We rent equipment to hotels, and they keep asking for the same thing: a robot that takes room service and parcels from the desk to a guest's door by itself, lifts included, at night when one person is on duty. I'd like one with two separate closed compartments, so that one trip serves two rooms. About 3,000 a year. Mid-price: it has to look right in a good lobby, but the hotel must earn back the rent.

Each compartment carries 10 kg. One takes a food bag 240 x 290 mm and 270 high, the other a parcel of the same footprint and 200 high. Nobody should have to reach lower than 250 mm. Half a litre of spilt drink must stay out of the works. Lifts are small, so no more than 480 wide, 550 long and 1,100 high, and it must turn on the spot within a 650 mm circle. Keep it under 65 kg empty, so two people can get it into the van. It should do 1 m/s in corridors, run 8 hours on a charge, and cross 30 mm lift gaps, 10 mm door sills and 8 degree ramps fully loaded. It mustn't run into people or table edges, or down a step.

Our units get knocked about, and guests and children will lean on them and put their hands in. A closing door may press with 60 N at most. If the robot dies in a corridor, night staff must be able to get the delivery out and push it aside. Our fitter should be able to change the battery or a scuffed panel on site with hand tools. It must charge on docks we've already ordered: two sprung contacts 10 mm wide, on the centre line, 120 and 146 mm above the floor. The robot may arrive 40 mm off to either side.

**Design reasoning**

**Two bays in a small lift**

I size the motors and brakes at the limits: 65 kg empty plus 20 kg of payload is 85 kg. On 8 degrees that pulls back with 85 x 9.81 x sin 8° = 116 N, and rolling resistance at 2% adds about 17 N. Two driven wheels of 82.5 mm radius then need 133 / 2 x 0.0825 = 5.5 N m each.

Side by side, two bays of 240 mm fill the whole 480 mm before they have walls. One behind the other, with the bags turned crosswise, they leave 70 mm of the 550 for all walls and doors, and the rear one opens away from the guest. So they are stacked, with the heavy things underneath. The bays are 320 mm wide at the mouth and 346 deep, which leaves 50 mm each side for door guides and skin. The lower mat carries its bag 300 mm above the floor.

The drive wheels stand at mid length, so the robot turns about its own centre. The corners have a radius of 72 mm about points 212.5 mm from that centre. With the 4 mm contact strip, the turning circle is 2 x (212.5 + 72 + 4) = 577 mm.

The laser scanner needs a wide view near the floor. On the roof it would miss bags and feet, and behind a front window it would see about half a circle. I put it in a 23 mm slit between base and tower. Four M8 pillars carry the tower across this neck, and the scanner sees about 249 degrees between the front two. One depth camera looks down through the slit for steps, another looks up for table edges. Two ultrasonic sensors look ahead, and a contact strip round the skirt is a last notice.

**Keeping the drive wheels on the floor**

Six wheels on a rigid frame would leave the drive wheels hanging when a caster stands on a sill. Separately sprung drive wheels would stay down, but their grip would hardly grow with payload. I use a rocker on each side, with a front caster ahead of its pivot and the drive wheel behind. The trailing caster touches 68 mm ahead of the pivot and the axle is 84 mm behind it, so the drive wheel takes 68 / 152 = 45% of the pivot's load, plus its own weight.

The pivot is 104 mm high, so each newton of forward thrust against the body adds 104 / 152 = 0.68 N to the drive wheels. Braking takes the same amount away, so the controller must hold the robot to 0.4 m/s on ramps, and the stopping distance has to be worked out.

The body can also nod forward about the pivots in a hard stop. After about 2 degrees the rocker's forked tail meets a spring seat preloaded to about 65 N, and a hydraulic damper lets the body down again.

The wheels are bought hub servos: 7 N m rated, 14 peak, 140 rpm. Their spring-applied brakes hold 8 N m, against the 4.8 N m that the ramp asks of a standing robot. The casters are 75 mm, and over a 30 mm gap they sink 37.5 − √(37.5² − 15²) = 3.1 mm. The rockers are milled from 6061 bar, because the axle's groove, the pivot and the caster's seat must agree.

The chassis is 4 mm steel with a dropped middle. The 512 Wh battery stands there between the wheels, under a hatch in the 2 mm deck.

**Doors that pass each other**

Hinged doors would swing some 300 mm into a corridor and get walked into. Roller shutters collect crumbs and take depth. I use two curved doors that slide vertically: the upper one drops 315 mm, the lower one rises 265 mm behind it. The lower door is set in 16 mm and the upper door's ribs reach 12 mm, so 4 mm remains. The controller lets only one open at a time.

Each door hangs on two profile rails. A belt on one side only would drag the far carriage askew, so a cross shaft drives a belt on each side. Its 24-tooth pulleys move the door 48 mm a turn, which at 160 rpm is 128 mm/s; the upper door opens in 2.5 s. A worm gearmotor holds the door without current. Between worm and shaft sits a slip clutch of 0.6 N m. At 7.64 mm pitch radius that is 78 N, so a door can be forced off a hand with no power. The motor's current limit holds it to 33 N in normal use. The lower door closes downward and weighs about 11 N with its brackets, so it presses with about 44 N; the upper one closes upward and presses with less.

**Frame, skin and wiring**

At 3,000 a year, injection moulds pay for the large glossy panels, which need ribs and screw bosses behind them. ABS serves for the tower, and tougher PC-ABS for doors and skirts, which take the knocks. The hidden plates are laser cut and bent, which needs no press tools. The four tower posts are aluminium extrusions with screw ports; the front pair have stepped faces that carry the rails.

The bay liners are moulded tubs with a level floor. A silicone mat in each has a rim 8 mm above its floor: 271 x 319 x 8 mm is about 0.69 litre. Round the largest bag, (271 x 319 − 240 x 290) x 8 mm of a plain mat would leave only about 0.13 litre. Eleven ribs as high as the rim therefore carry the bag, each 3 mm wide and 290 long. They take 11 x 3 x 290 x 8 mm, or 0.08 litre, and leave 0.61.

One cable trunk rises through a duct in the neck to the rear of the tower. No wire moves with a door; only the wheel leads flex. The stop button cuts wheels and doors by wire, and a second later the relays drop and the brakes close. At the rear, two nickel-plated brass bars 110 mm long lie at the dock's heights. A 10 mm contact stays wholly on them up to 50 mm off centre.

**Building and servicing it**

Rockers, battery holders and electronics go on the chassis, then the deck with its sensors. The tower frame is built apart and bolted to the pillars. Liners, doors, shells and cap follow, and the skirts come last, with enough lead to stand 260 mm off while plugged in.

To change the battery, the fitter opens the lower door, takes out two screws, slides the liner out, undoes four lid screws and lifts the pack through the bay. The two skirts come off with eight flush screws. A side shell takes longer, because rear cover and cap come off first, and a door needs both shells off as well.

**Against the brief**

- Size: met, 428 x 498 x 1,008 mm over strip and stop button, of 480 x 550 x 1,100. Turning circle: met, 577 mm of 650.
- Mass: about 55 kg by estimate, under 65; to be weighed.
- Loads: met. Above the mats there is room for 271 x 319 mm, about 293 high in the upper bay (270 asked) and 213 in the lower (200). Under 10 kg the 2 mm shelf bends at 98 x 365 / 8 / (320 x 2² / 6) = 21 MPa, and yields at 160 or more. Reach: met for the goods, 300 mm, and for the stop button. Moving doors fill the front, and on the skirt below them the button would be at 156 mm, 94 too low; so it stands on the top cap, behind the screen. Missed for the rear switches, at 178 mm: they must move up the rear cover. The duct has room for their two leads beside its five: all seven make a bundle of about 16 mm, and the bore is 21. Their way up, with their plugs, and loops that let the cover come off have to be worked out.
- Spill: met only on the level, with about 0.61 litre under and round the bag. Missed on ramps: at 8 degrees the level differs by 319 x tan 8° = 45 mm, and the rim is 8, so an absorbent filling must be added and tested. The stop button's seat is sunk about 1 mm into the cap, above the screen computer, so the button must be ordered sealed to IP65, with its gasket.
- Speed: met, 1.2 m/s on the level for the 1 asked.
- Running time: not shown. 512 Wh / 60 W = 8.5 h with a new pack; the 60 W is to be tested. Driving takes 32 W for electronics, 16 for brakes and 17 for rolling, 65 before losses: a larger pack has to be worked out.
- Ramp: torque and brakes met; grip, climbing and standing, to be tested.
- Lifts: the 30 mm gap, and calling each hotel's lift over Wi-Fi or 4G, to be tested.
- Sill: to be tested. I estimate that a standing start against 10 mm needs a friction of 0.6 fully loaded and 0.8 empty, which a polished floor may not give. It needs a short run-up, whose speed has to be worked out.
- People, table edges, steps: to be tested. Backwards, as onto the dock, the scanner sees legs between the pillars, but nothing looks for table edges or steps: a rear sensor must be added.
- Knocks: not shown; doors and skirts need an impact test.
- Door force: about 44 N by calculation; the moving door's impact is to be tested. If the current limit were the only one and failed, the clutch alone would be left, and its 78 N plus the door's weight is over the 60. So the door board has a second, separate limit for each motor, with its own shunt, comparator and transistor, which cuts the motor at 40 N; with the door's 11 N that makes 51, and leaves 9 for scatter in motor and gearbox. Opening, the upper door comes down with 33 + 16 = 49 N.
- Dead robot, delivery: met, but slowly. Behind the rear cover's five screws a long key winds the door open, and the upper one takes about 197 turns.
- Dead robot, pushing aside: a key switch lifts the brakes while the pack has charge. With an empty pack this is missed, until a charger is connected. A small separate battery must then lift them, through a key that springs back. Such a key is held while someone pushes, so it too belongs up on the rear cover; the battery's size, place and charging have to be worked out.
- Battery and panels: met with hand tools, though the doors, which get scuffed most, take longest.
- Dock: met sideways; 40 mm off centre, the 10 mm contact bridges a 4 mm screw hole in the bar. The bars are 12 mm high, so a round contact has only 1 mm to spare up and down, which caster wear and load may use up: higher bars have to be worked out.
- Price: not costed; parts and moulds must be set against the rent.

Two weak spots remain. A thief can push the shut upper door down with about 62 N, the clutch's 78 less the door's own 16 N, though its end sensor reports it. It needs a latch that also opens without power. And the robot is tall for its length: I estimate that 80 N from the front, 950 mm up, lifts the front casters of an empty one. Leaning guests are the first thing to try on a prototype. Its wheels must stand further apart both ways, within the brief's size, weight and turning circle, with ballast low down; the lean it then bears has to be worked out.

**Tips too easily, switches too low**

The model that follows still lacks the wider stance with its ballast, the higher rear switches, the brake battery, the upper door's latch, the rear sensor, the mats' filling, the larger pack and the higher charging bars. All eight hold up its release.

design.py (build123d, millimetres) builds the pieces and their assembly, and ends with product, the parts list, where each made piece names the folder of its shop programs. Its other words: bodies: what moves as one, the first standing still; joins: how the copies of a body hold; joints: a tree, each at 0 in the pose drawn; stops: copies that meet at the end of a range; couples: gears, screws, belts and cables; followers: pushed along until they touch; rolls: how it runs on the floor; springs: their two ends; cables: drawn only; order: each copy with the way it comes from, and how far; show: about six seconds of the product at work; along: threaded on before the wire is fixed; carries: the load of its use; yearly: how many are made in a year; spec: the ratings, loads, sizes and flows of such a product; drives: what moves each axis; tools: tool points with their payload. Part 1 of 4:

FILE: design.py
"""Hotel delivery robot with two bays: x to the right, y to the rear, z up, the origin on the floor between the drive wheels."""
import math
from functools import cache

from build123d import *


# ---------------------------------------------------------------- skin
WIDTH, LENGTH = 420, 490
SIDE_R, FRONT_R, CORNER_R = 1500, 2600, 72  # the plan: bowed sides and ends, round corners
WALL, DRAFT, SEAM = 3, 1, 1
SKIRT_Z, SHOULDER_Z, SHOULDER_ANGLE, SHOULDER_W, SKIRT_SPLIT = 27, 214, 29, 20, 30
BUMPER_PROUD, BUMPER_H, BUMPER_LEAD_X = 4, 6, 76
VENT_Y, VENT_W, VENT_INSET = (45, 125), 8, 11  # a slot in each rear shoulder
SLIT_TOP = 248
DOOR_EDGE = -176  # y where doors and collar end
SHELL_EDGE = DOOR_EDGE + 2 * SEAM
SHELL_LIP = (1.8, 5)  # thickness and width: the upper door's brackets run 2 behind it
SHELL_TOP, FILLER_TOP, FILLER_X = 903, 314, 184
COVER_HALF = 120  # rear cover
COLLAR_INSET, COLLAR_CHAMFER = 5.5, 7  # set in so that the upper door passes over it
LOWER_INSET, LOWER_Z = 16, (281, 590)
UPPER_Z, DOOR_STEP, STEP_X = (556, 920), 18, (168, 184)
UPPER_TRAVEL, LOWER_TRAVEL = 315, 265  # down and up
BAND_HALF, WING_X, RIM_R = 134, 186, 4  # the cap's raised middle band and the wings beside it
CAP_ROWS = [(-260, 950.5, 949), (-215, 958.4, 954), (-170, 966.3, 958.5), (-125, 974.3, 962), (-80, 982.2, 964.5), (-35, 990, 966), (10, 993.5, 966.5),
            (55, 992, 966), (100, 987, 964.5), (145, 979.5, 962.5), (190, 971, 960), (235, 961.5, 957), (280, 953, 952)]  # y, height of the band, of the rim
GLASS, LCD, ACTIVE = (256, 166, 2), (229, 143, 6), (217, 136)  # 10.1 inch display
SCREEN_Y, SCREEN_Z, SCREEN_TILT, TAPE_T = -113, 976.4, 10, 1
BAR_X, BAR_Z, BAR_H = (81, 196), 166, 22
PATCH_X, PATCH_Z, PATCH_H = (153, 177), 42, 10
STOP_AT, STOP_Z, STOP_D, STOP_H, STOP_SEAT = (0, 12), 992, 30, 16, (30, 34)  # on the top cap, behind the screen; a flat seat, and the boss under it
BUTTON_HOLE, BUTTON_KEY = 22.3, (3.2, 24.1)  # IEC 60947-5-1, 22 mm, with its key notch
SONAR_X, SONAR_Z, SONAR_D, SONAR_HOLE, SONAR_GRIP, SONAR_L = 13, 200, 14, 12, 8, 24
SMILE_X, SMILE_Z = 74, (156, 104)

# ---------------------------------------------------------------- base
CLEAR = {3: 3.4, 4: 4.5, 5: 5.5, 6: 6.6, 8: 9, 10: 11}  # clearance holes, ISO 273
PILOT, TAPPING_CLEAR = {2.9: 2.3, 4.2: 3.3}, 3.2  # for thread-forming screws
CLINCH_HOLE, SADDLE_HOLE = {3: 4.2, 4: 5.4}, 4.8
CHASSIS_T, PLATE_T, SHEET_T = 4, 3, 2
WHEEL_R, WHEEL_W, WHEEL_X = 82.5, 45, 170
AXLE_D, AXLE_FLATS = 16, 14
BELLY_Z, BELLY_Y, WELL_Y = 32, 97, 82  # the chassis' dropped middle: its top face, and its half length at the sides and between the risers
BELLY_UNDER, BELLY_INSET, WHEEL_HOLE = BELLY_Z - CHASSIS_T, WALL + 0.3, (WHEEL_W + 6, 162)  # the belly runs round the wheels and backs the skirt's lower edge
NOSE_X, NOSE_BAR, TAIL_X = 88, (130, -204), 130  # the chassis' nose lies between the rockers, and widens ahead of them
CASTER_R, CASTER_TRAIL, CASTER_H, CASTER_STEM = 37.5, 20, 100, 35
PLATFORM_UNDER, PLATFORM_Z = CASTER_H, CASTER_H + CHASSIS_T
# A rocker on each side carries a front castor and a drive wheel; the rear castors are on the chassis. All six wheels stay down,
# and forward thrust shifts load from the front castors onto the drive wheels, so that they grip harder as the castors meet a sill.
ROCKER_X, ROCKER_W, ROCKER_Y, ROCKER_Z = 118, 50, (-192, 66), (76, 116)
ROCKER_STEPS, ROCKER_ROOT_R = (-122, 24), 3  # nose and tail are thinned from below
ROCKER_SWING = 8  # each way, for the foot and the crest of a 10 degree ramp
FRONT_CASTER_Y, REAR_CASTERS = -172, [(125, 176), (-125, 176)]
PIVOT_Y, PIVOT_Z, PIVOT_D, PIVOT_SCREW_X = -84, 104, 12, 20.5
BUSH_D, BUSH_L, BUSH_FLANGE = 14, 12, 1
PIVOT_POST, DOWELS, DOWEL = (30, 25), [(-10, -7.5), (10, 7.5)], (4, 12)  # the dowels set the wheel's direction
ROCKER_WINDOW, WINDOW_R = (PIVOT_POST[0] + 2 * BUSH_FLANGE + 0.3, 52), 8.5
AXLE_SEAT_W, AXLE_SEAT_Z = AXLE_D + 0.05, WHEEL_R + AXLE_FLATS / 2
CLAMP_SCREWS, AXLE_PLATE = [(x, y) for x in (-9, 9) for y in (-15, 15)], (36, 46, 10)
AXLE_PLATE_Z = AXLE_SEAT_Z - AXLE_FLATS - AXLE_PLATE[2]
ROD_Y, ROD_D, ROD_SLOT, SLEEVE_D, SLEEVE_GRIP, BUMP_L = 48, 14, (17, 46), 25, 0.6, 75
# A spring holds its seat against the rod's shoulder. The rocker's fork meets the seat after 2 degrees, when the body nods forward;
# a damper on the rocker's back then lets the body down gently onto the rear castors.
SHANK_D, SHANK_L = 10, 63  # the rod below its shoulder
SPRING_D, SPRING_WIRE, SPRING_COILS, SPRING_FREE = 32, 2.2, 8, 118
SEAT_D, SEAT_T, SEAT_L, SEAT_CROWN, SEAT_PILOT, SEAT_STROKE = 34, 4, 12, 19, 27, 14.2
SPRING_L, DROOP_L = SHANK_L - SEAT_T, SHANK_L - SEAT_L - SEAT_STROKE
DAMPER_Y, DAMPER_Z, DAMPER_D, DAMPER_L, DAMPER_STROKE, DAMPER_NUT = -20, 131, 14, 92, 20, (21, 7)  # body M14 x 1.5
DECK_Z = 213
DECK_UNDER = DECK_Z - SHEET_T
FRONT_STANDOFFS, REAR_STANDOFF_Y = [(-60, -120), (60, -120)], 97
PIVOT_POSTS, DAMPERS, RODS, REAR_STANDOFFS = ([(ROCKER_X, y), (-ROCKER_X, y)] for y in (PIVOT_Y, DAMPER_Y, ROD_Y, REAR_STANDOFF_Y))
STANDOFFS, PILLARS = FRONT_STANDOFFS + REAR_STANDOFFS, PIVOT_POSTS + REAR_STANDOFFS
HEX_AF, STUD_L, THREAD_DEPTH = 14, 14, 16
BATTERY, PAD_T, BATTERY_SOCKET = (130, 162, 150), 2, (-48, 60)  # the pack fills the well from end to end
BATTERY_TOP = BELLY_Z + PAD_T + BATTERY[2]
HOLDER_L, HOLDER_H, HOLDER_SCREWS = 110, 43, [(77, -45), (77, 45)]
DECK_HATCH, LID, FLOOR_HATCH = (136, 168), (162, 176), (166, 180)  # the pack lifts out through the lower bay
LID_SCREWS = [(x, y) for x in (-75, 75) for y in (-60, 60)]
CUSHION, CUSHION_X = (30, 90, 40), 30  # foam as cut; the lid squeezes it by a quarter
SADDLE, LANE_X, LANE_Y = (20, 22), 87, (-75, 20)  # the window of a wire saddle, and where they hang under the deck, clear of the computer's plugs
DECK_SADDLES = [(x, y) for x in (-LANE_X, LANE_X) for y in LANE_Y]
LIDAR_Y, LIDAR_Z, LEVEL_R, LIDAR_SCREW_R = -175, 193, 45, 22
CAMERA, CAMERA_TILT, CAMERA_SCREWS = (60, 17.4, 11), 18, [(-20, 0), (20, 0)]  # it looks down through the slit, over the laser's beam
CAMERA_FOOT, CAMERA_DROP, CAMERA_BOSSES, CAMERA_HOLE = (-216, 266), 13, [(-18, -200), (18, -200)], (-32, -112)
# A second camera looks up through the slit from under the beam, for table edges and shelves.
UPWARD_TILT, UPWARD_FOOT, UPWARD_RISE, UPWARD_SPACER = 35, (-80, -219.5), 12, 6
UPWARD_SCREWS, UPWARD_HOLE, UPWARD_HOLE_Y = [(-18, -8.5), (18, -8.5)], (64, 28), -208
DRIVE_AT, DRIVE_SCREWS = (0, -178), [(x, y) for x in (-70, 70) for y in (-35, 35)]
PC, PC_AT, PC_SCREWS = (104, 110, 45), (-112, 161), [(x, y) for x in (-58, 58) for y in (-50, 50)]
PC_SOCKETS = {"lidar": (18, 56, 12), "camera": (35, 56, 18), "upward camera": (35, 56, 30), "left sonar": (18, 56, 25), "right sonar": (18, 56, 37),  # on the front and the inner side
              "power": (53, 18, 31), "bus": (53, 0, 31), "network": (53, -18, 14), "doors": (53, -36, 14)}
PLUG_L, USB_PLUG, NETWORK_PLUG = 35, ((12, 4.5, 9), (16, 8)), ((11.7, 8, 12), (14, 11))  # USB-A and RJ45: the nose in the socket, and the moulded grip
PC_PLUGS = {"camera": USB_PLUG, "upward camera": USB_PLUG, "lidar": NETWORK_PLUG, "network": NETWORK_PLUG}
DRIVE_SOCKETS = (-40, -13, 13, 40)
CONVERTER_AT, CONVERTER_SCREWS = (130, 143), [(-44, 0), (44, 0)]
TRUNK, TRUNK_HOLE = (112, 200), 28
FORK_X, FORK_Y, FORK_H, FORK_LEAD, PLATFORM_INSET = (88, 112), 219, 20, 3, 10  # the mouth finds the chassis from 3 high or low
SIDE_SCREWS, COUNTERSINK = [(12, 202), (22, 38)], 7  # from the skirt's seam, and height
STAY_X, STAY_W, STAY_FLANGE, STAY_SCREWS = WIDTH / 2 - BELLY_INSET, 58, 23, [(190, -18), (190, 18)]  # a steel stay behind each seam, from deck to belly
LAP, LAP_PLAY, LAP_END_PLAY, LAP_Z = (1.4, 6), 0.15, 1, [(50, 115), (125, 190)]  # at each seam, each half has one tongue and one rebate
PANEL_Y, PANEL_SIZE, PANEL_Z = 240, (130, 112), 149  # sunk panel in the rear skirt
CONTACT, CONTACT_Z, CONTACT_SCREW_X, CONTACT_SLEEVE_D = (110, 5, 12), (120, 146), 40, 6
REAR_BUTTON_X, REAR_BUTTON_Z, REAR_BUTTON_H, REAR_BUTTON_L = 32, 178, 4.5, 34

# ---------------------------------------------------------------- boards
BOARD_T, BOARD_R = 1.6, 2
POWER_BOARD, POWER_AT, POWER_Z = (160, 110), (0, 160), PLATFORM_UNDER + 12
POWER_HOLES = [(x, y) for x in (-75, 0, 75) for y in (-50, 50)]
DOOR_BOARD, DOOR_BOARD_AT = (110, 70), (-20, 530)
DOOR_HOLES = [(x, y) for x in (-50, 50) for y in (-30, 30)]
LIGHT_BOARD, LIGHT_AT, LIGHT_Y = (74, 36), (121, 157), -222
LIGHT_HOLES = [(-29, -11), (29, -11)]
POWER_PLUGS = {"battery": (-48, -44), "switch": (-32, 18), "drive": (-14, -44), "doors": (32, -44), "charge": (-20, 42), "computer": (12, 42), "bus": (27, 42),
               "converter": (50, 42), "release": (32, 21), "left brake": (-72, -36), "right brake": (73, -37), "servo": (73, -20), "stop": (73, -3),
               "front lights": (73, 10), "front bumper": (73, 21), "rear lights": (73, 36), "rear bumper": (-73, 38)}
DOOR_PLUGS = {"power": (-32, -27), "bus": (10, -27), "lower lamp": (30, -27), "upper lamp": (20, 27), "upper motor": (-47, 10), "lower motor": (-47, -11),
              **{f"sensor {k + 1}": (13 * k - 36, 27) for k in range(4)}}
LIGHT_PLUGS = [(-9, -10), (9, -10)]

# ---------------------------------------------------------------- tower
FLOOR_Z, SHELF_Z, ROOF_Z, LINER_PAD = 282, 595, 924, 5  # top faces
FLOOR_UNDER, SHELF_UNDER, ROOF_UNDER = FLOOR_Z - PLATE_T, SHELF_Z - SHEET_T, ROOF_Z - SHEET_T
BAY_W, BAY_R, BAY_Y = 320, 20, (-196, 150)
BAYS = {"lower": (FLOOR_Z + LINER_PAD, 235), "upper": (SHELF_Z + LINER_PAD, 315)}  # underside, clear height
FASCIA_HALF, FASCIA_SPLIT, FASCIA_TOP, FASCIA_X = 169, 543, 941, 110  # the lower liner slides out under its open door
FASCIA_SCREWS = {"lower": (536,), "upper": (580, 933.5)}
FASCIA_BACK = BAY_Y[0] + WALL
LAMP_L, LAMP_DROP = 20, 45
MAT, MAT_R, MAT_RIM, MAT_FLARE = (274, 322, 2), 12, 10, 10
MAT_RIB, MAT_RIB_X = (3, 290), range(-120, 121, 24)  # the ribs carry the bag, and leave room for 0.6 litres of a spilt drink
PAD_X, STIFFENER_X, STIFFENER_Y, STIFFENER_Z = 97, 191, (-168, -108), (308, 898)
POST_X, POST_TOP, POST_END, CHANNEL_X = 164, 946, 8, 167
PORTS, PORT_D = [(169, -94), (169, -11)], 4.2
TIE_Y, SHELF_TIE_Z, ROOF_TIE_Z = (-178, 1), 580, 935  # screws of shelf and roof in the rail posts
REAR_POST_X, REAR_POST_Y, REAR_POST_T, REAR_PORT = (132, 170), (180, 206), 4, (152, 186)
BULKHEAD_Z, BULKHEAD_SCREWS, BULKHEAD_HOLE = 480, [(139, 580), (139, 495)], (75, 560)
SHELL_BOSS_Y, SHELL_BOSS_Z, EAR_Z, FILLER_SCREW = 198, (330, 610, 870), 916, (190, 296)
COVER_Y, COVER_SCREWS, COVER_MIDDLE = 228, [(x, z) for x in (-70, 70) for z in (296, 888)], (0, 579)
COVER_SEATS = [(x, COVER_Y, z) for x, z in COVER_SCREWS] + [(COVER_MIDDLE[0], REAR_POST_Y[0], COVER_MIDDLE[1])]
SHELF_SADDLES, TRUNK_SADDLE = [(135, -140), (135, 20)], (116, 530)
COLLAR_SCREWS = [(-120, -208), (120, -208)]
CAP_STUDS, CAP_BOSSES = [(-80, SCREEN_Y), (80, SCREEN_Y)], [(-95, 216), (95, 216)]
STUD_NECK, STUD_HEAD, CAP_SLIDE = 6, 10, 10  # the cap slides back into two keyholes, and is screwed from behind the rear cover
HEAD_PC_AT, HEAD_PC_HOLES = (0, 70), [(x, y) for x in (-68, 68) for y in (-46, 46)]
FAN_AT, SPEAKER_AT, FAN_HOLES, SPEAKER_HOLES = (-50, 186), (30, 186), [(-25, 25), (25, -25)], [(-21, 21), (21, -21)]
ANTENNA_AT = (120, 70)
BUSHING_HOLE, INSERT = 24, (5, 8)  # brass insert M4: hole, length

# ---------------------------------------------------------------- door drives
RAIL_Z, RAIL_L, RAIL_PITCH, RAIL_H, CARRIAGE_H, CARRIAGE_W, CARRIAGE_L = 420, 400, 25, 8, 13, 27, 45  # MGN12H
RAIL_HOLES = [RAIL_Z + RAIL_PITCH * (k + 0.5) for k in range(RAIL_L // RAIL_PITCH)]
RAIL_SCREWS = [RAIL_HOLES[k] for k in (0, 2, 7, 11, 15)]
CARRIAGE_HOLES, CARRIAGE_THREAD = [(y, z) for y in (-10, 10) for z in (-10, 10)], 3.5
BRACKET_PIN, PIN_PLAY = (3, 6), 0.06  # four pins in each door bracket straddle the carriage's ground sides, and set the door upright
BRACKET_PINS = [(s * (CARRIAGE_W + BRACKET_PIN[0] + PIN_PLAY) / 2, z) for s in (-1, 1) for z in (-14, 14)]
RAIL_STOP_D, RAIL_FLOOR = 15, 3.5  # floor: of the rail's counterbores
SHAFT_Z, SHAFT_D, SHAFT_HALF, SHAFT_FLAT = 566, 8, 183, 0.5
BELT_PITCH, PULLEY_TEETH, BELT_L, BELT_W, BELT_T = 2, 24, 780, 6, 1.4  # GT2
PULLEY_R, PULLEY_L, PULLEY_BELT, PULLEY_SCREW = 7.4, 16, 11, 3.6
IDLER_Z, IDLER_SLOT = SHAFT_Z + (BELT_L - BELT_PITCH * PULLEY_TEETH) / 2, 6
BEARING, BEARING_SHOULDER_D, BEARING_BLOCK, BEARING_SCREW_Z = (8, 22, 7), 19, (10, 100, 30), 9  # 608
BELT_CLAMP_H, BELT_CLAMP_SCREWS, BELT_CLAMP_SLOT = 9, [(-6.5, -7.5), (-6.5, 7.5)], 2.4  # the slots take up a tooth between the two belts
GEARBOX_W, MOTOR_SET_X, MOTOR_SCREWS, MOTOR_FOOT = 30, 35, [(y, z) for y in (-14, 14) for z in (-26, 14)], [(-15, -12), (-15, 12)]
MOTOR_DROP, MOTOR_TAIL, CRANK_HOLE = 21, 94, 12  # without power, a long socket key winds a shut door open from behind the rear cover
# A slip clutch joins the worm's output to the cross shaft: 0.6 N m, or 78 N at the door's edge, moves a door with or without power.
OUTPUT_D, OUTPUT_END, CLUTCH_D, CLUTCH_X, CLUTCH_SET_X = 16, MOTOR_SET_X + 4, 26, (31, 62), 66  # along x from the motor's face


class Door:
    """Where one door's guide and drive lie on the right side, with the door shut."""

    def __init__(self, seat_x, rail_y, shaft_y, stops, shut_stop, clamp_z, boss_x, boss_z, motor_x, sensor_y, sensor_z):
        self.seat_x, self.rail_y, self.shaft_y, self.stops, self.clamp_z = seat_x, rail_y, shaft_y, stops, clamp_z
        self.boss_x, self.boss_z, self.motor_x, self.sensor_y, self.sensor_z = boss_x, boss_z, motor_x, sensor_y, sensor_z
        self.carriage_z = stops[shut_stop] + (RAIL_STOP_D + CARRIAGE_L) / 2 * (-1 if shut_stop else 1)
        self.bracket_x = seat_x + CARRIAGE_H
        self.belt_x = self.bracket_x - 5
        self.strand_y = shaft_y - PULLEY_R - BELT_T / 2


LOWER = Door(168, -142, -111, (RAIL_HOLES[2], RAIL_HOLES[15]), 0, 594, 175.9, (335, 450, 565), -110, -164, (335, 835))
UPPER = Door(174, -76, -41, (RAIL_HOLES[0], RAIL_HOLES[15]), 1, 907, 192.8, (645, 765, 883), 40, -22, (592, 907))
DOORS = {"lower": LOWER, "upper": UPPER}
EARS = [(LOWER.seat_x, -160), (UPPER.seat_x, TIE_Y[1])]
SENSOR_SCREW, SENSOR_HOLE, SENSOR_HOLE_Z = -8, 14, 547
LEAD_X, UPPER_LEAD_Y = 4.5, -6  # the sensors' leads run in clips on the right post

X, Y, Z = Vector(1, 0, 0), Vector(0, 1, 0), Vector(0, 0, 1)
SIDES = (1, -1)  # right, left
CUT, KEEP = Mode.SUBTRACT, Mode.INTERSECT
FAR = 600
SCREEN = Plane((0, SCREEN_Y, SCREEN_Z), X, Z.rotate(Axis.X, SCREEN_TILT))
VIEW = (-Y).rotate(Axis.X, CAMERA_TILT)
CAMERA_BACK = Plane(Vector(0, *CAMERA_FOOT) - Z * 2 * SHEET_T + VIEW * 2 * SHEET_T - VIEW.cross(X) * CAMERA_DROP, X, VIEW)
UPWARD_VIEW, UPWARD_Z = (-Y).rotate(Axis.X, -UPWARD_TILT), DECK_Z - UPWARD_SPACER
UPWARD_BACK = Plane(Vector(*UPWARD_FOOT, UPWARD_Z + SHEET_T) - UPWARD_VIEW * SHEET_T + UPWARD_VIEW.cross(X) * UPWARD_RISE, X, UPWARD_VIEW)


# ================================================================ features
def slope(degrees):
    return math.tan(math.radians(degrees))


def around(radius, first, count=3):
    return [(radius * math.cos(math.radians(first + 360 * k / count)), radius * math.sin(math.radians(first + 360 * k / count))) for k in range(count)]


def about(centre, offsets):
    return [(centre[0] + u, centre[1] + v) for u, v in offsets]


def level(points, z):
    return [(x, y, z) for x, y in points]


def span(middle, size):
    return middle - size / 2, middle + size / 2


def box(xs=(-FAR, FAR), ys=(-FAR, FAR), zs=(-FAR, 2 * FAR)):
    return Solid.make_box(*(abs(b - a) for a, b in (xs, ys, zs)), Plane((min(xs), min(ys), min(zs))))


def block(xs=(-FAR, FAR), ys=(-FAR, FAR), zs=(-FAR, 2 * FAR), mode=Mode.ADD):
    add(box(xs, ys, zs), mode=mode)


def pin(point, way, d, length, draft=0):
    """d across at point; it widens by draft along way."""
    plane = Plane(origin=point, z_dir=way)
    return Solid.make_cone(d / 2, d / 2 + length * slope(draft), length, plane) if draft else Solid.make_cylinder(d / 2, length, plane)


def boss(points, way, d, length, draft=0, within=None):
    pins = [pin(point, way, d, length, draft) for point in points]
    add([solid for one in pins for solid in (one & within).solids()] if within else pins)


def bore(points, way, d, length, draft=0):
    add([pin(point, way, d, length, draft) for point in points], mode=CUT)


def outline(plane, corners, radius=0):
    with BuildSketch(plane) as sketch:
        with BuildLine():
            Polyline(*corners, close=True)
        make_face()
        if radius:
            fillet(sketch.vertices(), radius)
    return sketch.sketch


def pad(plane, centre, size, radius):
    """A rectangle with round corners, or a slot if the radius is half its height."""
    with BuildSketch(plane) as sketch, Locations(centre):
        if 2 * radius < min(size):
            RectangleRounded(*size, radius)
        else:
            SlotOverall(max(size), min(size), rotation=90 * (size[1] > size[0]))
    return sketch.sketch


def swept(sketch, way, length, draft=0):
    """It narrows by draft along way."""
    with BuildPart() as part:
        extrude(sketch, length, dir=way, taper=draft)
    return part.part


def turned(*profile, mode=Mode.ADD):
    """Revolves (radius, z) about the z axis."""
    revolve(outline(Plane.XZ, profile), Axis.Z, mode=mode)


def across(x):
    return Plane.YZ.offset(x)


def facing(y):
    return Plane.XZ.offset(-y)


def flange(root, out, up, width, height, t, r, corner=3, angle=90):
    """Bends sheet. root: the middle of the edge where the flat ends, on its face toward up; height is taken from that face, as at 90 degrees."""
    root, side = Vector(root), out.cross(up)
    line = Axis(root + up * r, side)
    section = Face(Wire.make_polygon([root + side * (s * width / 2) - up * depth for s, depth in ((-1, 0), (1, 0), (1, t), (-1, t))]))
    add(Solid.revolve(section, angle, line))
    if height > r:
        with BuildSketch(Plane(root + out * r, side, side.cross(up))) as leg:
            with Locations((0, (height + r) / 2)):
                Rectangle(width, height - r)
            if corner:
                fillet(leg.vertices().group_by(Axis.Y)[-1], corner)
        add(swept(leg.sketch, out, t).rotate(line, angle - 90))


def button_hole(x, y, z):
    bore([(x, y - 2 * WALL, z)], Y, BUTTON_HOLE, 4 * WALL)
    block(span(x, BUTTON_KEY[0]), span(y, 4 * WALL), (z, z + BUTTON_KEY[1] - BUTTON_HOLE / 2), mode=CUT)


# ================================================================ the skin's bodies
@cache
def plan(inset=0.0, split=0):
    """The outline seen from above, inset from the skin: four long arcs and four corners, all tangent.
    Within split of the middle the sides run straight, which gives the halves of the skirt their draft."""
    side, front = Vector(WIDTH / 2 - SIDE_R, 0), Vector(0, LENGTH / 2 - FRONT_R)
    gap, r1, r2 = (front - side).length, SIDE_R - CORNER_R, FRONT_R - CORNER_R
    along, way = (r1 ** 2 - r2 ** 2 + gap ** 2) / (2 * gap), (front - side) / gap
    corner = side + way * along + Z.cross(way) * math.sqrt(r1 ** 2 - along ** 2)
    start, end = (corner + (corner - centre).normalized() * (CORNER_R - inset) for centre in (side, front))
    middle = corner + ((start + end) / 2 - corner).normalized() * (CORNER_R - inset)
    with BuildSketch() as sketch:
        with BuildLine():
            for s in SIDES:
                if split:
                    apex = (s * (side.X + (SIDE_R - inset) ** 2 / (skin_x(split, inset) - side.X)), 0)
                    for e in SIDES:
                        ThreePointArc((s * start.X, e * abs(start.Y)), *[(s * skin_x(y, inset), e * y) for y in (100, split)])
                        Line((s * skin_x(split, inset), e * split), apex)
                else:
                    ThreePointArc((s * start.X, -start.Y), (s * (WIDTH / 2 - inset), 0), (s * start.X, start.Y))
                ThreePointArc((-end.X, s * end.Y), (0, s * (LENGTH / 2 - inset)), (end.X, s * end.Y))
                for e in SIDES:
                    ThreePointArc(*[(s * point.X, e * point.Y) for point in (start, middle, end)])
        make_face()
    face = sketch.face()
    return face if face.normal_at().Z > 0 else -face


def skin_x(y, inset=0.0):
    return WIDTH / 2 - SIDE_R + math.sqrt((SIDE_R - inset) ** 2 - y ** 2)


def front_y(x, inset=0.0):
    return FRONT_R - LENGTH / 2 - math.sqrt((FRONT_R - inset) ** 2 - x ** 2)


@cache
def prism(inset, z0=0, z1=1020, draft=0, split=0):
    return swept(Pos(0, 0, z0) * plan(inset, split), Z, z1 - z0, draft)


def band(outer, inner, z0=0, z1=1020):
    return prism(outer, z0, z1) - prism(inner)


def rims(part, k):
    return part.edges().filter_by(GeomType.CIRCLE).group_by(Axis.Z)[k]


@cache
def skirt_body(inset):
    """The front half"""
    reach = SHOULDER_W + 10
    top = SHOULDER_Z + reach * slope(SHOULDER_ANGLE) - inset / math.cos(math.radians(SHOULDER_ANGLE))
    with BuildPart() as body:
        add(prism(inset, SKIRT_Z - 40 * (inset > 0), top, split=SKIRT_SPLIT))
        block(ys=(-FAR, 0), mode=KEEP)
        rim = lambda k: body.edges().filter_by(Plane.XY).filter_by(lambda edge: edge.center().Y < -1).group_by(Axis.Z)[k]
        chamfer(rim(-1), reach - inset, (reach - inset) * slope(SHOULDER_ANGLE), reference=body.faces().sort_by(Axis.Z)[-1])
        fillet(rim(-2), 8 - inset)
        if not inset:
            chamfer(rim(0), 1.3)
    return body.part


@cache
def collar_body(inset, z0):
    with BuildPart() as body:
        add(prism(COLLAR_INSET + inset, z0, FLOOR_UNDER - inset, DRAFT))
        chamfer(rims(body, -1), COLLAR_CHAMFER - 0.6 * inset)
        fillet(rims(body, -2), 6 - inset)
    return body.part


@cache
def cap_body(inset, z0):
    """Lofted from front to rear: a flat band, flanks that blend down, and wings that fall to the rim."""
    sections, edge, foot = [], WIDTH / 2 + 10, SHELL_TOP - 50
    half, wing_x = BAND_HALF - 0.3 * inset, WING_X - 0.3 * inset
    for y, top, rim in CAP_ROWS:
        wing = min(rim + 3, top - 0.5)
        at = lambda x, z: Vector(x, y, z - inset)
        edges = [Edge.make_line(at(-half, top), at(half, top)), Edge.make_line(at(-edge, foot), at(edge, foot))]
        for s in SIDES:
            edges += [Edge.make_bezier(at(s * half, top), at(s * (half + 12), top), at(s * (half + 22), wing), at(s * wing_x, wing)),
                      Edge.make_bezier(at(s * wing_x, wing), at(s * (WING_X + 10), wing), at(s * (WING_X + 20), rim + 0.5), at(s * edge, rim - 2)),
                      Edge.make_line(at(s * edge, rim - 2), at(s * edge, foot))]
        sections.append(Wire(edges))
    with BuildPart() as body:
        add(prism(inset, z0, 1020, DRAFT))
        add(Solid.make_loft(sections), mode=KEEP)
        if not inset:
            fillet([edge for face in body.faces().filter_by(GeomType.CONE) for edge in face.edges() if edge.bounding_box().min.Z > UPPER_Z[1]], RIM_R)
    return body.part


def door_outline(gap):
    """The upper door seen from the front, with its stepped top corners."""
    top, low = UPPER_Z[1] + gap, UPPER_Z[1] + gap - DOOR_STEP
    half = [(FAR, UPPER_Z[0]), (FAR, low), (STEP_X[1], low), (STEP_X[0], top)]
    return swept(outline(facing(DOOR_EDGE), half + [(-x, z) for x, z in reversed(half)]), -Y, FAR)


def sunk(size, depth, grow=0):
    """A room in the cap for a part of the screen: upright walls with draft, on a floor that is tilted like the screen."""
    lean = math.radians(SCREEN_TILT)
    centre = SCREEN.from_local_coords((0, 0, -depth + 1))
    plan_size = (size[0] + 1.4 + 2 * grow, size[1] * math.cos(lean) + size[2] * math.sin(lean) + 2.2 + 2 * grow)
    with BuildPart() as room:
        extrude(pad(Plane.XY.offset(SCREEN_Z + 40), (0, centre.Y - 0.3), (plan_size[0] + 1, plan_size[1] + 1), 3 + grow), 80, dir=-Z, taper=DRAFT / 2)
        split(bisect_by=SCREEN.offset(-depth - grow), keep=Keep.TOP)
    return room.part


def screen_rooms(grow=0):
    return [sunk(GLASS, GLASS[2] + TAPE_T, grow), sunk(LCD, GLASS[2] + LCD[2] + 3, grow)]


def cover_wells(grow=0):
    return [pin((x, y + WALL - grow, z), Y, 10 + 1.6 * grow, LENGTH / 2 + 10 - y, DRAFT) for x, y, z in COVER_SEATS]


def vents():
    """Each follows its shoulder, and widens upward."""
    slots = []
    for s in SIDES:
        ends = [Vector(s * skin_x(y, VENT_INSET), y, SHOULDER_Z - 5) for y in VENT_Y]
        plane = Plane((ends[0] + ends[1]) / 2, ends[1] - ends[0], Z)
        slots.append(swept(pad(plane, (0, 0), (VENT_Y[1] - VENT_Y[0], VENT_W), VENT_W / 2), Z, 50, -DRAFT))
    return slots


def rear_panel(grow=0):
    return swept(pad(facing(PANEL_Y - grow + 12), (0, PANEL_Z), [v + 2 * grow + 2 for v in PANEL_SIZE], 12 + grow), -Y, 12, 5)


def window(xs, z, height, grow=0):
    """An opening in a front corner of the skirt, straight along y and wider inside."""
    size = (xs[1] - xs[0] + 2 * grow + 0.6, height + 2 * grow + 0.6)
    return swept(pad(facing(DOOR_EDGE + 4), (sum(xs) / 2, z), size, size[1] / 2), -Y, 80, DRAFT / 2)


def bar_windows():
    return [window(xs, BAR_Z, BAR_H) for xs in (BAR_X, (-BAR_X[1], -BAR_X[0]))]


def ear(seat, y, x0, z0, z1):
    """A part of an ear on the side shell; it widens toward the skin."""
    half = 7
    return swept(outline(Plane.XY.offset(z0), [(x0, y - half), (seat + 50, y - half - 3), (seat + 50, y + half + 3), (x0, y + half)]), Z, z1 - z0)


def mouth(bay):
    """The plane of a bay's mouth, tipped by the draft so that the bay's floor lies level."""
    z, height = BAYS[bay]
    return Plane((0, BAY_Y[0], z + WALL + height / 2), X, Y.rotate(Axis.X, -DRAFT))


@cache
def bay_body(bay, grow):
    height, lead = BAYS[bay][1], 10
    more = grow + lead * slope(DRAFT)
    with BuildPart() as body:
        extrude(pad(mouth(bay).offset(-lead), (0, 0), (BAY_W + 2 * more, height * math.cos(math.radians(DRAFT)) + 2 * more), BAY_R + more),
                BAY_Y[1] - BAY_Y[0] + lead + grow, taper=DRAFT)
        fillet(body.faces().sort_by(Axis.Y)[-1].edges(), 6 + grow)
    return body.part


def lamp_plane(bay):
    return Plane(mouth(bay).from_local_coords((0, LAMP_DROP - BAYS[bay][1] / 2, BAY_Y[1] - BAY_Y[0])), X, -mouth(bay).z_dir)


# ================================================================ mouldings
def fork(x):
    """A rib whose notch slides onto the chassis; the notch's floor takes a knock to the chassis' edge."""
    middle, half = PLATFORM_Z - CHASSIS_T / 2, CHASSIS_T / 2 + 0.25
    notch = [(-FORK_Y, half + FORK_LEAD), (-FORK_Y - FORK_LEAD / slope(30), half), (front_y(x, PLATFORM_INSET - 0.5), half - 0.1)]
    with BuildPart() as rib:
        extrude(pad(facing(-LENGTH / 2), (x, middle), (2.2, FORK_H), 0.5), LENGTH / 2 - FORK_Y, dir=Y, taper=0.6)
        extrude(outline(across(x), [(y, middle + z) for y, z in notch] + [(y, middle - z) for y, z in reversed(notch)]), 2, both=True, mode=CUT)
        add(prism(WALL / 2), mode=KEEP)
    return rib.part


def laps(rebates):
    """The inner half of the wall at the seams: the tongues that reach into the other half of the skirt, or the rebates that take its tongues."""
    (t, length), x = LAP, plan(WALL, SKIRT_SPLIT).bounding_box().max.X
    taper = length * slope(DRAFT)
    tongue = [(x, -SEAM / 4), (x + taper, length), (x + t - taper, length), (x + t, -SEAM / 4)]
    rebate = [(x - 1, 0), (x - 1, -length - LAP_END_PLAY), (x + t + LAP_PLAY - taper, -length - LAP_END_PLAY), (x + t + LAP_PLAY, 0)]
    section, sides, play = (rebate, SIDES[::-1], LAP_END_PLAY) if rebates else (tongue, SIDES, 0)
    return [swept(outline(Plane.XY.offset(z0 - play), [(s * u, y) for u, y in section]), Z, z1 - z0 + 2 * play) for s, (z0, z1) in zip(sides, LAP_Z)]


def skirt_half():
    """What front and rear skirt share: wall, shoulder, laps, light bar windows, bosses, four forks, and a notch for the contact strip's lead."""
    with BuildPart() as skirt:
        add(skirt_body(0))
        add(skirt_body(WALL), mode=CUT)
        add(prism(SHOULDER_W, SHOULDER_Z), mode=CUT)
        block(ys=(-FAR, -SEAM / 4), mode=KEEP)
        add(laps(rebates=False))
        add(laps(rebates=True), mode=CUT)
        add(bar_windows(), mode=CUT)
        posts = [(s * x, LIGHT_Y, z) for s in SIDES for x, z in about(LIGHT_AT, LIGHT_HOLES)]
        boss(posts, -Y, 6, 30, DRAFT / 2, within=prism(WALL / 2))
        add([pin(post, -Y, PILOT[2.9] + 0.1, 20, -DRAFT / 2) & prism(WALL - 0.3) for post in posts], mode=CUT)
        add([fork(s * x) for s in SIDES for x in FORK_X])
        block(span(BUMPER_LEAD_X, 5), (-FAR, -LENGTH / 2 + 2 * WALL), (0, SKIRT_Z + BUMPER_H), mode=CUT)
    return skirt.part


@cache
def front_skirt_moulding():
    with BuildPart() as skirt:
        add(skirt_half())
        boss([(s * SONAR_X, -LENGTH / 2 + SONAR_GRIP, SONAR_Z) for s in SIDES], -Y, SONAR_HOLE + 4, 6, DRAFT)
        for d, depth in ((SONAR_HOLE, SONAR_GRIP + 1), (SONAR_D + 0.3, 1)):
            bore([(s * SONAR_X, -LENGTH / 2, SONAR_Z) for s in SIDES], Y, d, depth)
        add(window(PATCH_X, PATCH_Z, PATCH_H), mode=CUT)
        add(smile(), mode=CUT)
    return skirt.part


def smile():
    """The shallow crease that runs from one light bar to the other."""
    with BuildSketch(facing(-LENGTH / 2 + 10)) as crease:
        SlotArc(Edge.make_three_point_arc((-SMILE_X, SMILE_Z[0]), (0, SMILE_Z[1]), (SMILE_X, SMILE_Z[0])), 3)
    return swept(crease.sketch, -Y, 15) - prism(0.6)


@cache
def rear_skirt_moulding():
    with BuildPart() as skirt:
        add(skirt_half().rotate(Axis.Z, 180))
        add(rear_panel(WALL) & prism(WALL / 2))
        add(rear_panel(), mode=CUT)
        add(vents(), mode=CUT)
        for s in SIDES:
            button_hole(s * REAR_BUTTON_X, PANEL_Y, REAR_BUTTON_Z)
        bore([(s * CONTACT_SCREW_X, PANEL_Y, z) for s in SIDES for z in CONTACT_Z], -Y, CONTACT_SLEEVE_D + 0.2, WALL)
    return skirt.part


def side_screws(s, end):
    """Where they lie in the skin."""
    apex = plan(0, SKIRT_SPLIT).bounding_box().max.X
    return [Vector(s * (apex - (apex - skin_x(SKIRT_SPLIT)) * y / SKIRT_SPLIT), end * y, z) for y, z in SIDE_SCREWS]


def drilled_skirt(moulding, end):
    with BuildPart() as skirt:
        add(moulding)
        for s in SIDES:  # flush screws
            bore([place + s * X for place in side_screws(s, end)], -s * X, CLEAR[3], WALL + 2)
            bore([place - s * X * (COUNTERSINK - 3) / 2 for place in side_screws(s, end)], s * X, 3, WALL, 45)
    return skirt.part


def make_front_skirt():
    return drilled_skirt(front_skirt_moulding(), -1)


def make_rear_skirt():
    return drilled_skirt(rear_skirt_moulding(), 1)


def lens(xs, z, height):
    """Flush with the skin, cored from behind, with a flange that is bonded to the skirt's inside."""
    with BuildPart() as part:
        add(band(0, WALL + 1) & window(xs, z, height, -0.15))
        add(band(WALL, WALL + 2) & window(xs, z, height, 3))
        add(prism(2.2) & window(xs, z, height, -2.2), mode=CUT)
        block(ys=(-FAR, DOOR_EDGE + 1), mode=KEEP)
    return part.part


@cache
def make_light_bar():
    return lens(BAR_X, BAR_Z, BAR_H)


def make_corner_window():
    return lens(PATCH_X, PATCH_Z, PATCH_H)


def make_collar():
    with BuildPart() as collar:
        add(collar_body(0, SLIT_TOP))
        add(collar_body(WALL, SLIT_TOP - 1), mode=CUT)
        block(ys=(-FAR, DOOR_EDGE), mode=KEEP)
        boss(level(COLLAR_SCREWS, FLOOR_UNDER - 12), Z, 8, 10, DRAFT)
        bore(level(COLLAR_SCREWS, FLOOR_UNDER - 12), Z, PILOT[4.2] - 0.1, 12, DRAFT / 2)
        boss(level(CAMERA_BOSSES, CAMERA_FOOT[1]), Z, 6, FLOOR_UNDER - 2 - CAMERA_FOOT[1], DRAFT)
        bore(level(CAMERA_BOSSES, CAMERA_FOOT[1]), Z, PILOT[2.9] + 0.1, FLOOR_UNDER - WALL - CAMERA_FOOT[1], -DRAFT / 2)
    return collar.part


def door_panel(inset, zs, door, rib_z, rib_depth):
    with BuildPart() as panel:
        add(band(inset, inset + WALL, *zs))
        block(ys=(-FAR, DOOR_EDGE), mode=KEEP)
        for z in rib_z:  # ribs
            wedge = outline(across(-FAR / 2), [(-LENGTH / 2, z - 1.2), (-206, z - 0.7), (-206, z + 0.7), (-LENGTH / 2, z + 1.2)])
            add(swept(wedge, X, FAR) & band(inset + WALL / 2, inset + WALL + rib_depth))
        seats = [(s * door.boss_x, DOOR_EDGE, z) for s in SIDES for z in door.boss_z]
        boss(seats, -Y, 6, 40, DRAFT / 2, within=prism(inset + WALL / 2))
        for x, _, z in seats:  # a thin web ties each boss to the wall, so that the gloss doesn't sink
            add(swept(pad(facing(DOOR_EDGE), (x + math.copysign(6, x), z), (12, 1.8), 0.5), -Y, 40, -DRAFT / 2) & prism(inset + WALL / 2))
        add([pin(point, -Y, PILOT[2.9] + 0.1, 30, -DRAFT / 2) & prism(inset + WALL - 0.3) for point in seats], mode=CUT)
    return panel.part


def make_lower_door():
    return door_panel(LOWER_INSET, LOWER_Z, LOWER, (292, 390, 490, 584), 8)


def make_upper_door():
    with BuildPart() as door:
        add(door_panel(0, UPPER_Z, UPPER, (602, 705, 810, 897), 9))
        add(door_outline(0), mode=KEEP)
    return door.part


@cache
def side_shell_moulding():
    with BuildPart() as shell:
        add(band(0, WALL, SLIT_TOP, SHELL_TOP))
        block((COVER_HALF + SEAM / 2, FAR), (SHELL_EDGE, FAR), mode=KEEP)
        thin, thick = ((skin_x(y, inset), y) for y, inset in ((SHELL_EDGE, SHELL_LIP[0]), (SHELL_EDGE + SHELL_LIP[1], WALL + 0.1)))
        extrude(outline(Plane.XY.offset(FILLER_TOP), [thin, thick, (FILLER_X, SHELL_EDGE)]), SHELL_TOP - FILLER_TOP, dir=Z, mode=CUT)
        add(box((FILLER_X, FAR), (SHELL_EDGE, SHELL_EDGE + WALL), (SLIT_TOP, FILLER_TOP)) & prism(WALL / 2))  # closes the foot of the slot
        for seat, y in EARS:  # ears, ribs and bosses
            add(ear(seat, y, seat, SHELL_TOP - WALL, SHELL_TOP) & prism(WALL / 2))
            add(ear(seat, y, seat, SHELL_TOP - WALL, EAR_Z + 8) & box((seat, seat + WALL)))
            bore([(seat, y, EAR_Z)], X, CLEAR[4], WALL)
        for y in (-90, -20, 50, 120):
            x = skin_x(y, WALL)
            extrude(outline(Plane.XY.offset(FLOOR_Z + 12), [(x - 7, y - 0.75), (x + 1, y - 0.9), (x + 1, y + 0.9), (x - 7, y + 0.75)]), 590, dir=Z)
        seats = [(REAR_POST_X[1], SHELL_BOSS_Y, z) for z in SHELL_BOSS_Z]
        boss(seats, X, 8, 40, DRAFT / 2, within=prism(WALL / 2))
        add([pin(point, X, PILOT[4.2] + 0.05, 28, -DRAFT / 2) & prism(WALL - 0.3) for point in seats], mode=CUT)
    return shell.part


@cache
def make_right_shell():
    with BuildPart() as shell:
        add(side_shell_moulding())
        bore([(FILLER_SCREW[0], SHELL_EDGE, FILLER_SCREW[1])], Y, CLEAR[3], WALL)
    return shell.part


def make_left_shell():
    return mirror(make_right_shell(), Plane.YZ)


def make_rear_cover():
    # service cover with vents for fan and speaker
    with BuildPart() as cover:
        add(band(0, WALL, SLIT_TOP, SHELL_TOP))
        block(span(0, 2 * COVER_HALF - SEAM), (0, FAR), mode=KEEP)
        add([well & prism(WALL / 2) for well in cover_wells(WALL)])
        add(cover_wells(), mode=CUT)
        bore(COVER_SEATS, Y, CLEAR[4], WALL)
        for x in (-100, 100):
            extrude(outline(Plane.XY.offset(320), [(x - 0.75, 233), (x + 0.75, 233), (x + 0.9, 241), (x - 0.9, 241)]), 550, dir=Z)
        with BuildSketch(facing(COVER_Y)), Locations((0, 825)), GridLocations(72, 9, 2, 7):
            SlotOverall(62, 3.5)
        extrude(amount=30, dir=Y, mode=CUT)
    return cover.part


def cap_underside():
    return [box(zs=(0, SHELL_TOP + SEAM)), door_outline(2 * SEAM)]


def make_top_cap():
    with BuildPart() as cap:
        add(cap_body(0, SHELL_TOP + SEAM))
        add(cap_body(WALL, SHELL_TOP), mode=CUT)
        add(door_outline(2 * SEAM), mode=CUT)
        for room in screen_rooms(WALL):  # pocket and bosses
            add(room.split(SCREEN.offset(-2), Keep.BOTTOM))
        boss(level(CAP_STUDS, ROOF_Z), Z, 9, 44, DRAFT / 2)
        add(screen_rooms(), mode=CUT)
        extrude(pad(Plane.XY.offset(ROOF_Z + 10), (0, -62), (44, 22), 6), 60, taper=DRAFT, mode=CUT)
        boss(level(CAP_BOSSES, ROOF_Z), Z, 9, 60, DRAFT / 2, within=cap_body(WALL / 2, SHELL_TOP))
        boss(level([STOP_AT], STOP_Z - WALL), Z, STOP_SEAT[1], WALL, DRAFT, within=cap_body(WALL / 2, SHELL_TOP))  # the stop button's seat and hole
        bore(level([STOP_AT], STOP_Z), Z, STOP_SEAT[0], 5, DRAFT)
        bore(level([STOP_AT], STOP_Z - 2 * WALL), Z, BUTTON_HOLE, 4 * WALL)
        block(span(STOP_AT[0], BUTTON_KEY[0]), (STOP_AT[1], STOP_AT[1] + BUTTON_KEY[1] - BUTTON_HOLE / 2), span(STOP_Z, 4 * WALL), mode=CUT)
        bore(level(CAP_STUDS + CAP_BOSSES, ROOF_Z), Z, INSERT[0], INSERT[1])
        bore(level(CAP_STUDS + CAP_BOSSES, ROOF_Z), Z, INSERT[0] - 0.1, 38.5, -DRAFT / 2)
    return cap.part


def liner(bay, flange_z):
    # bay with its fascia and sill
    z = BAYS[bay][0]
    with BuildPart() as part:
        add(bay_body(bay, WALL))
        block(ys=(BAY_Y[0], FAR), mode=KEEP)
        block((-FASCIA_HALF, FASCIA_HALF), (BAY_Y[0], FASCIA_BACK), flange_z)
        add(bay_body(bay, 0), mode=CUT)
        add(sill(z))
        bore([(s * FASCIA_X, BAY_Y[0], h) for s in SIDES for h in FASCIA_SCREWS[bay]], Y, CLEAR[4], WALL)
        bore([lamp_plane(bay).origin], mouth(bay).z_dir, BUTTON_HOLE, WALL)
    return part.part


def sill(z):
    reach = 30
    wedge = outline(across(-BAY_W / 2 + BAY_R + 2), [(BAY_Y[0] + 1, z + WALL), (BAY_Y[0] - reach, z + WALL), (BAY_Y[0] - reach, z + 0.2 + reach * slope(2 * DRAFT)), (BAY_Y[0] + 1, z + 0.2)])
    return swept(wedge, X, BAY_W - 2 * BAY_R - 4) & prism(LOWER_INSET + 14)


def make_lower_liner():
    return liner("lower", (BAYS["lower"][0] - 1, FASCIA_SPLIT))


def make_upper_liner():
    return liner("upper", (FASCIA_SPLIT + SEAM, FASCIA_TOP))


def make_belt_clamp():
    """Two jaws on a foot; the teeth of the inner jaw take the belt's, GT2"""
    half = BELT_T / 2
    with BuildPart() as clamp:
        extrude(pad(Plane.YZ, (-3.3, 0), (13, 23), 1.5), -2)
        block((-BELT_CLAMP_H, 0), (-half - 2.2, -half), (-11, 11))
        block((-BELT_CLAMP_H, 0), (half, half + 2.2), (-11, 11))
        boss([(0, half - 0.2, BELT_PITCH * k) for k in range(-4, 5)], -X, 0.8, BELT_CLAMP_H)
        boss([(0, y, z) for y, z in BELT_CLAMP_SCREWS], -X, 6, BELT_CLAMP_H)
        for y, z in BELT_CLAMP_SCREWS:
            block((-BELT_CLAMP_H, 0), (y, -half - 1), span(z, 2))
        bore([(0, y, z) for y, z in BELT_CLAMP_SCREWS], -X, PILOT[2.9], BELT_CLAMP_H)
    return clamp.part


def make_spring_seat():
    """It slides on the stop rod; the rocker's fork rolls on its crown, and its pilot centres the spring and meets the droop stop. z = 0 is its top"""
    r, pilot, wall, taper = SHANK_D / 2 + 0.1, SEAT_PILOT / 2, 2.6, 0.15
    with BuildPart() as part:
        turned((r, 0), (SEAT_CROWN / 2, 0), (SEAT_D / 2, -SEAT_T / 2), (SEAT_D / 2, -SEAT_T), (pilot, -SEAT_T), (pilot - taper, -SEAT_L), (r + taper, -SEAT_L))
        turned((r + wall, -SEAT_L), (r + wall + taper, -SEAT_T + 1), (pilot - wall - taper, -SEAT_T + 1), (pilot - wall, -SEAT_L), mode=CUT)
    return part.part


def mat_hollow():
    length, width, t = MAT
    return swept(pad(Plane.XY.offset(t), (0, 0), (length - 1.6 * t, width - 1.6 * t), MAT_R - 0.8 * t), Z, MAT_RIM, -MAT_FLARE)


def make_bay_mat():
    with BuildPart() as mat:
        extrude(pad(Plane.XY, (0, 0), MAT[:2], MAT_R), MAT_RIM, taper=-MAT_FLARE)
        add(mat_hollow(), mode=CUT)
        add([swept(pad(Plane.XY.offset(MAT[2]), (x, 0), MAT_RIB, MAT_RIB[0] / 2), Z, MAT_RIM - MAT[2], DRAFT) for x in MAT_RIB_X])
    return mat.part


NECK_H, DUCT_R = FLOOR_UNDER - DECK_Z, TRUNK_HOLE / 2 - 0.2


def make_cable_duct():
    # carries the trunk through the neck; its spigots stand in deck and tower floor
    r, wide = DUCT_R, DUCT_R + 3
    with BuildPart() as duct:
        turned((r - 2, -SHEET_T), (r, -SHEET_T), (r, 0), (wide, 0), (wide, 2), (r + 1.7, 2), (r + 0.55, NECK_H), (r - 0.4, NECK_H),
               (r - 0.4, NECK_H + PLATE_T), (r - 3.3, NECK_H + PLATE_T))
    return duct.part

# ================================================================ sheet metal
def make_chassis():
    t = CHASSIS_T
    root, flat = WELL_Y - t, WELL_Y + 2 * t
    with BuildPart() as chassis:
        add(prism(BELLY_INSET, BELLY_UNDER, BELLY_Z) & box(ys=(-BELLY_Y, BELLY_Y)))
        for s in SIDES:  # holes for the wheels, notches for the stays
            extrude(pad(Plane.XY.offset(BELLY_Z), (s * WHEEL_X, 0), WHEEL_HOLE, 6), -t, mode=CUT)
            block((s * (STAY_X - SHEET_T - 0.1), s * FAR), span(0, STAY_W + 1), mode=CUT)
        for e, half in ((-1, NOSE_X), (1, TAIL_X)):
            block((-half - t, half + t), (e * root, e * FAR), mode=CUT)
            for s in SIDES:
                block((s * half, s * (half + t)), (e * (root - t), e * FAR), mode=CUT)
            flange((0, e * root, BELLY_Z), e * Y, Z, 2 * half, PLATFORM_UNDER - t - BELLY_Z, t, t, corner=0)
            flange((0, e * (WELL_Y + t), PLATFORM_UNDER - t), Z, e * Y, 2 * half, t, t, t)
            block((-half, half), (e * flat, -e * NOSE_BAR[1]), (PLATFORM_UNDER, PLATFORM_Z))
        for room in (box(ys=(flat + 8, FAR)), box((-NOSE_BAR[0], NOSE_BAR[0]), (-FAR, NOSE_BAR[1]))):
            add(prism(PLATFORM_INSET, PLATFORM_UNDER, PLATFORM_Z) & room)
        for d, points in ((CLEAR[10], REAR_CASTERS), (CLEAR[8], STANDOFFS), (3, about(DRIVE_AT, DRIVE_SCREWS)), (CLINCH_HOLE[3], about(POWER_AT, POWER_HOLES)),
                          (8, [(e * BUMPER_LEAD_X, e * front_y(BUMPER_LEAD_X, PLATFORM_INSET - 1)) for e in SIDES])):
            bore(level(points, PLATFORM_Z), -Z, d, t)
        for d, points in ((CLEAR[6], RODS), (CLEAR[8], PIVOT_POSTS), (DOWEL[0], POST_DOWELS), (3, [(s * x, y) for s in SIDES for x, y in HOLDER_SCREWS])):
            bore(level(points, BELLY_Z), -Z, d, t)
    return chassis.part


CASTERS = [(s * ROCKER_X, FRONT_CASTER_Y) for s in SIDES] + REAR_CASTERS
STAY_HOLES = [(s * x, y) for s in SIDES for x, y in STAY_SCREWS]
POST_DOWELS = [point for post in PIVOT_POSTS for point in about(post, DOWELS)]
DECK_UNITS = about(CONVERTER_AT, CONVERTER_SCREWS) + about(PC_AT, PC_SCREWS)
LEVELS = about((0, LIDAR_Y), around(LEVEL_R, 90))
LIDAR_SCREWS = around(LIDAR_SCREW_R, 30)


def make_deck():
    t = SHEET_T
    with BuildPart() as deck:
        add(prism(9, DECK_UNDER, DECK_Z))
        for d, points in ((CLEAR[8], PILLARS + FRONT_STANDOFFS), (CLEAR[6], RODS), (DAMPER_D + 0.5, DAMPERS), (CLEAR[4], LEVELS), (64, [(0, LIDAR_Y)]),
                          (BUSHING_HOLE, [CAMERA_HOLE]), (TRUNK_HOLE, [TRUNK]), (CLINCH_HOLE[3], DECK_UNITS + about(UPWARD_FOOT, UPWARD_SCREWS)),
                          (CLINCH_HOLE[4], LID_SCREWS), (SADDLE_HOLE, DECK_SADDLES), (CLEAR[3], STAY_HOLES)):
            bore(level(points, DECK_Z), -Z, d, t)
        extrude(pad(Plane.XY.offset(DECK_Z), (0, 0), DECK_HATCH, 6), -t, mode=CUT)
        extrude(pad(Plane.XY.offset(DECK_Z), (UPWARD_FOOT[0], UPWARD_HOLE_Y), UPWARD_HOLE, 2), -t, mode=CUT)
    return deck.part


def make_seam_stay():
    """It hangs from the deck, and its foot bears on the belly's edge; both halves of the skirt are screwed to it."""
    t = SHEET_T
    with BuildPart() as stay:
        extrude(pad(across(STAY_X), (0, DECK_UNDER), (STAY_W, 2 * (DECK_UNDER - BELLY_UNDER)), 1.5), -t)
        block(zs=(-FAR, DECK_UNDER - 2 * t), mode=KEEP)
        flange((STAY_X - t, 0, DECK_UNDER - 2 * t), Z, -X, STAY_W, STAY_FLANGE, t, t)
        bore([(STAY_X, e * y, z) for e in SIDES for y, z in SIDE_SCREWS], -X, CLINCH_HOLE[3], t)
        bore(level(STAY_SCREWS, DECK_UNDER), -Z, CLINCH_HOLE[3], t)
    return stay.part


def make_battery_lid():
    with BuildPart() as lid:
        extrude(pad(Plane.XY, (0, 0), LID, 6), SHEET_T)
        bore(level(LID_SCREWS, 0), Z, CLEAR[4], SHEET_T)
    return lid.part


def camera_holes(back):
    bore([back.from_local_coords(point) for point in CAMERA_SCREWS], -back.z_dir, CLEAR[3], SHEET_T)
    extrude(pad(back, (0, 0), (16, 9), 2), -SHEET_T, mode=CUT)  # for the plug


def make_camera_bracket():
    t, (y, z) = SHEET_T, CAMERA_FOOT
    with BuildPart() as bracket:
        extrude(pad(Plane.XY.offset(z), (0, y), (CAMERA[0] - 8, 44), 3), -t)
        block(ys=(y, FAR), mode=KEEP)
        flange((0, y, z - t), -Y, -Z, CAMERA[0] - 8, t + CAMERA_DROP + 8, t, t, angle=90 + CAMERA_TILT)
        bore(level(CAMERA_BOSSES, z), -Z, TAPPING_CLEAR, t)
        camera_holes(CAMERA_BACK)
    return bracket.part


def make_upward_bracket():
    t = SHEET_T
    with BuildPart() as bracket:
        extrude(pad(Plane.XY.offset(UPWARD_Z), UPWARD_FOOT, (CAMERA[0] - 8, 28), 3), -t)
        block(ys=(-FAR, UPWARD_FOOT[1]), mode=KEEP)
        flange((*UPWARD_FOOT, UPWARD_Z), Y, Z, CAMERA[0] - 8, t + UPWARD_RISE + 8, t, t, angle=90 - UPWARD_TILT)
        bore(level(about(UPWARD_FOOT, UPWARD_SCREWS), UPWARD_Z), -Z, CLEAR[3], t)
        camera_holes(UPWARD_BACK)
    return bracket.part


def make_battery_holder():
    t, x = SHEET_T, BATTERY[0] / 2 + 0.7
    with BuildPart() as holder:
        extrude(pad(Plane.XY.offset(BELLY_Z), (x + 10, 0), (20, HOLDER_L), 3), t)
        block((x + 2 * t, FAR), mode=KEEP)
        flange((x + 2 * t, 0, BELLY_Z + t), -X, Z, HOLDER_L, HOLDER_H, t, t)
        bore(level(HOLDER_SCREWS, BELLY_Z), Z, CLEAR[3], t)
    return holder.part


def make_laser_mount():
    with BuildPart() as mount:
        extrude(outline(Plane.XY.offset(-SHEET_T), around(LEVEL_R + 16, 90), 8), SHEET_T, dir=Z)
        bore(level(around(LEVEL_R, 90), 0), -Z, CLINCH_HOLE[4], SHEET_T)
        bore(level(LIDAR_SCREWS, 0), -Z, CLEAR[3], SHEET_T)
    return mount.part


def make_tower_floor():
    t, back = PLATE_T, COVER_Y - 2 * PLATE_T
    root = SHELL_EDGE + WALL + 2 * t
    with BuildPart() as floor:
        add(prism(5, FLOOR_UNDER, FLOOR_Z) & box(ys=(root, back)))
        add(prism(LOWER_INSET + 6, FLOOR_UNDER, FLOOR_Z) & box((-FASCIA_HALF - 2, FASCIA_HALF + 2), (-FAR, root)))
        flange((0, back, FLOOR_Z), Y, Z, 170, 24, t, t)
        for s in SIDES:
            flange((s * (FILLER_SCREW[0] - 2.5), root, FLOOR_Z), -Y, Z, 15, 22, t, t)
            bore([(s * FILLER_SCREW[0], SHELL_EDGE + WALL, FILLER_SCREW[1])], Y, 3, t)
        bore([(x, COVER_Y, z) for x, z in COVER_SCREWS if z < SHELF_Z], -Y, CLINCH_HOLE[4], t)
        for d, points in ((CLEAR[8], PILLARS), (CLEAR[5], POST_FEET), (CLEAR[4], COLLAR_SCREWS), (TRUNK_HOLE, [TRUNK])):
            bore(level(points, FLOOR_Z), -Z, d, t)
        extrude(pad(Plane.XY.offset(FLOOR_Z), (0, 0), FLOOR_HATCH, 8), -t, mode=CUT)
    return floor.part


POST_FEET = [(s * x, y) for s in SIDES for x, y in PORTS + [REAR_PORT]]
MOTOR_FEET = [point for door in DOORS.values() for point in about((door.motor_x, door.shaft_y), MOTOR_FOOT)]
DOOR_STANDOFFS = about(DOOR_BOARD_AT, DOOR_HOLES)
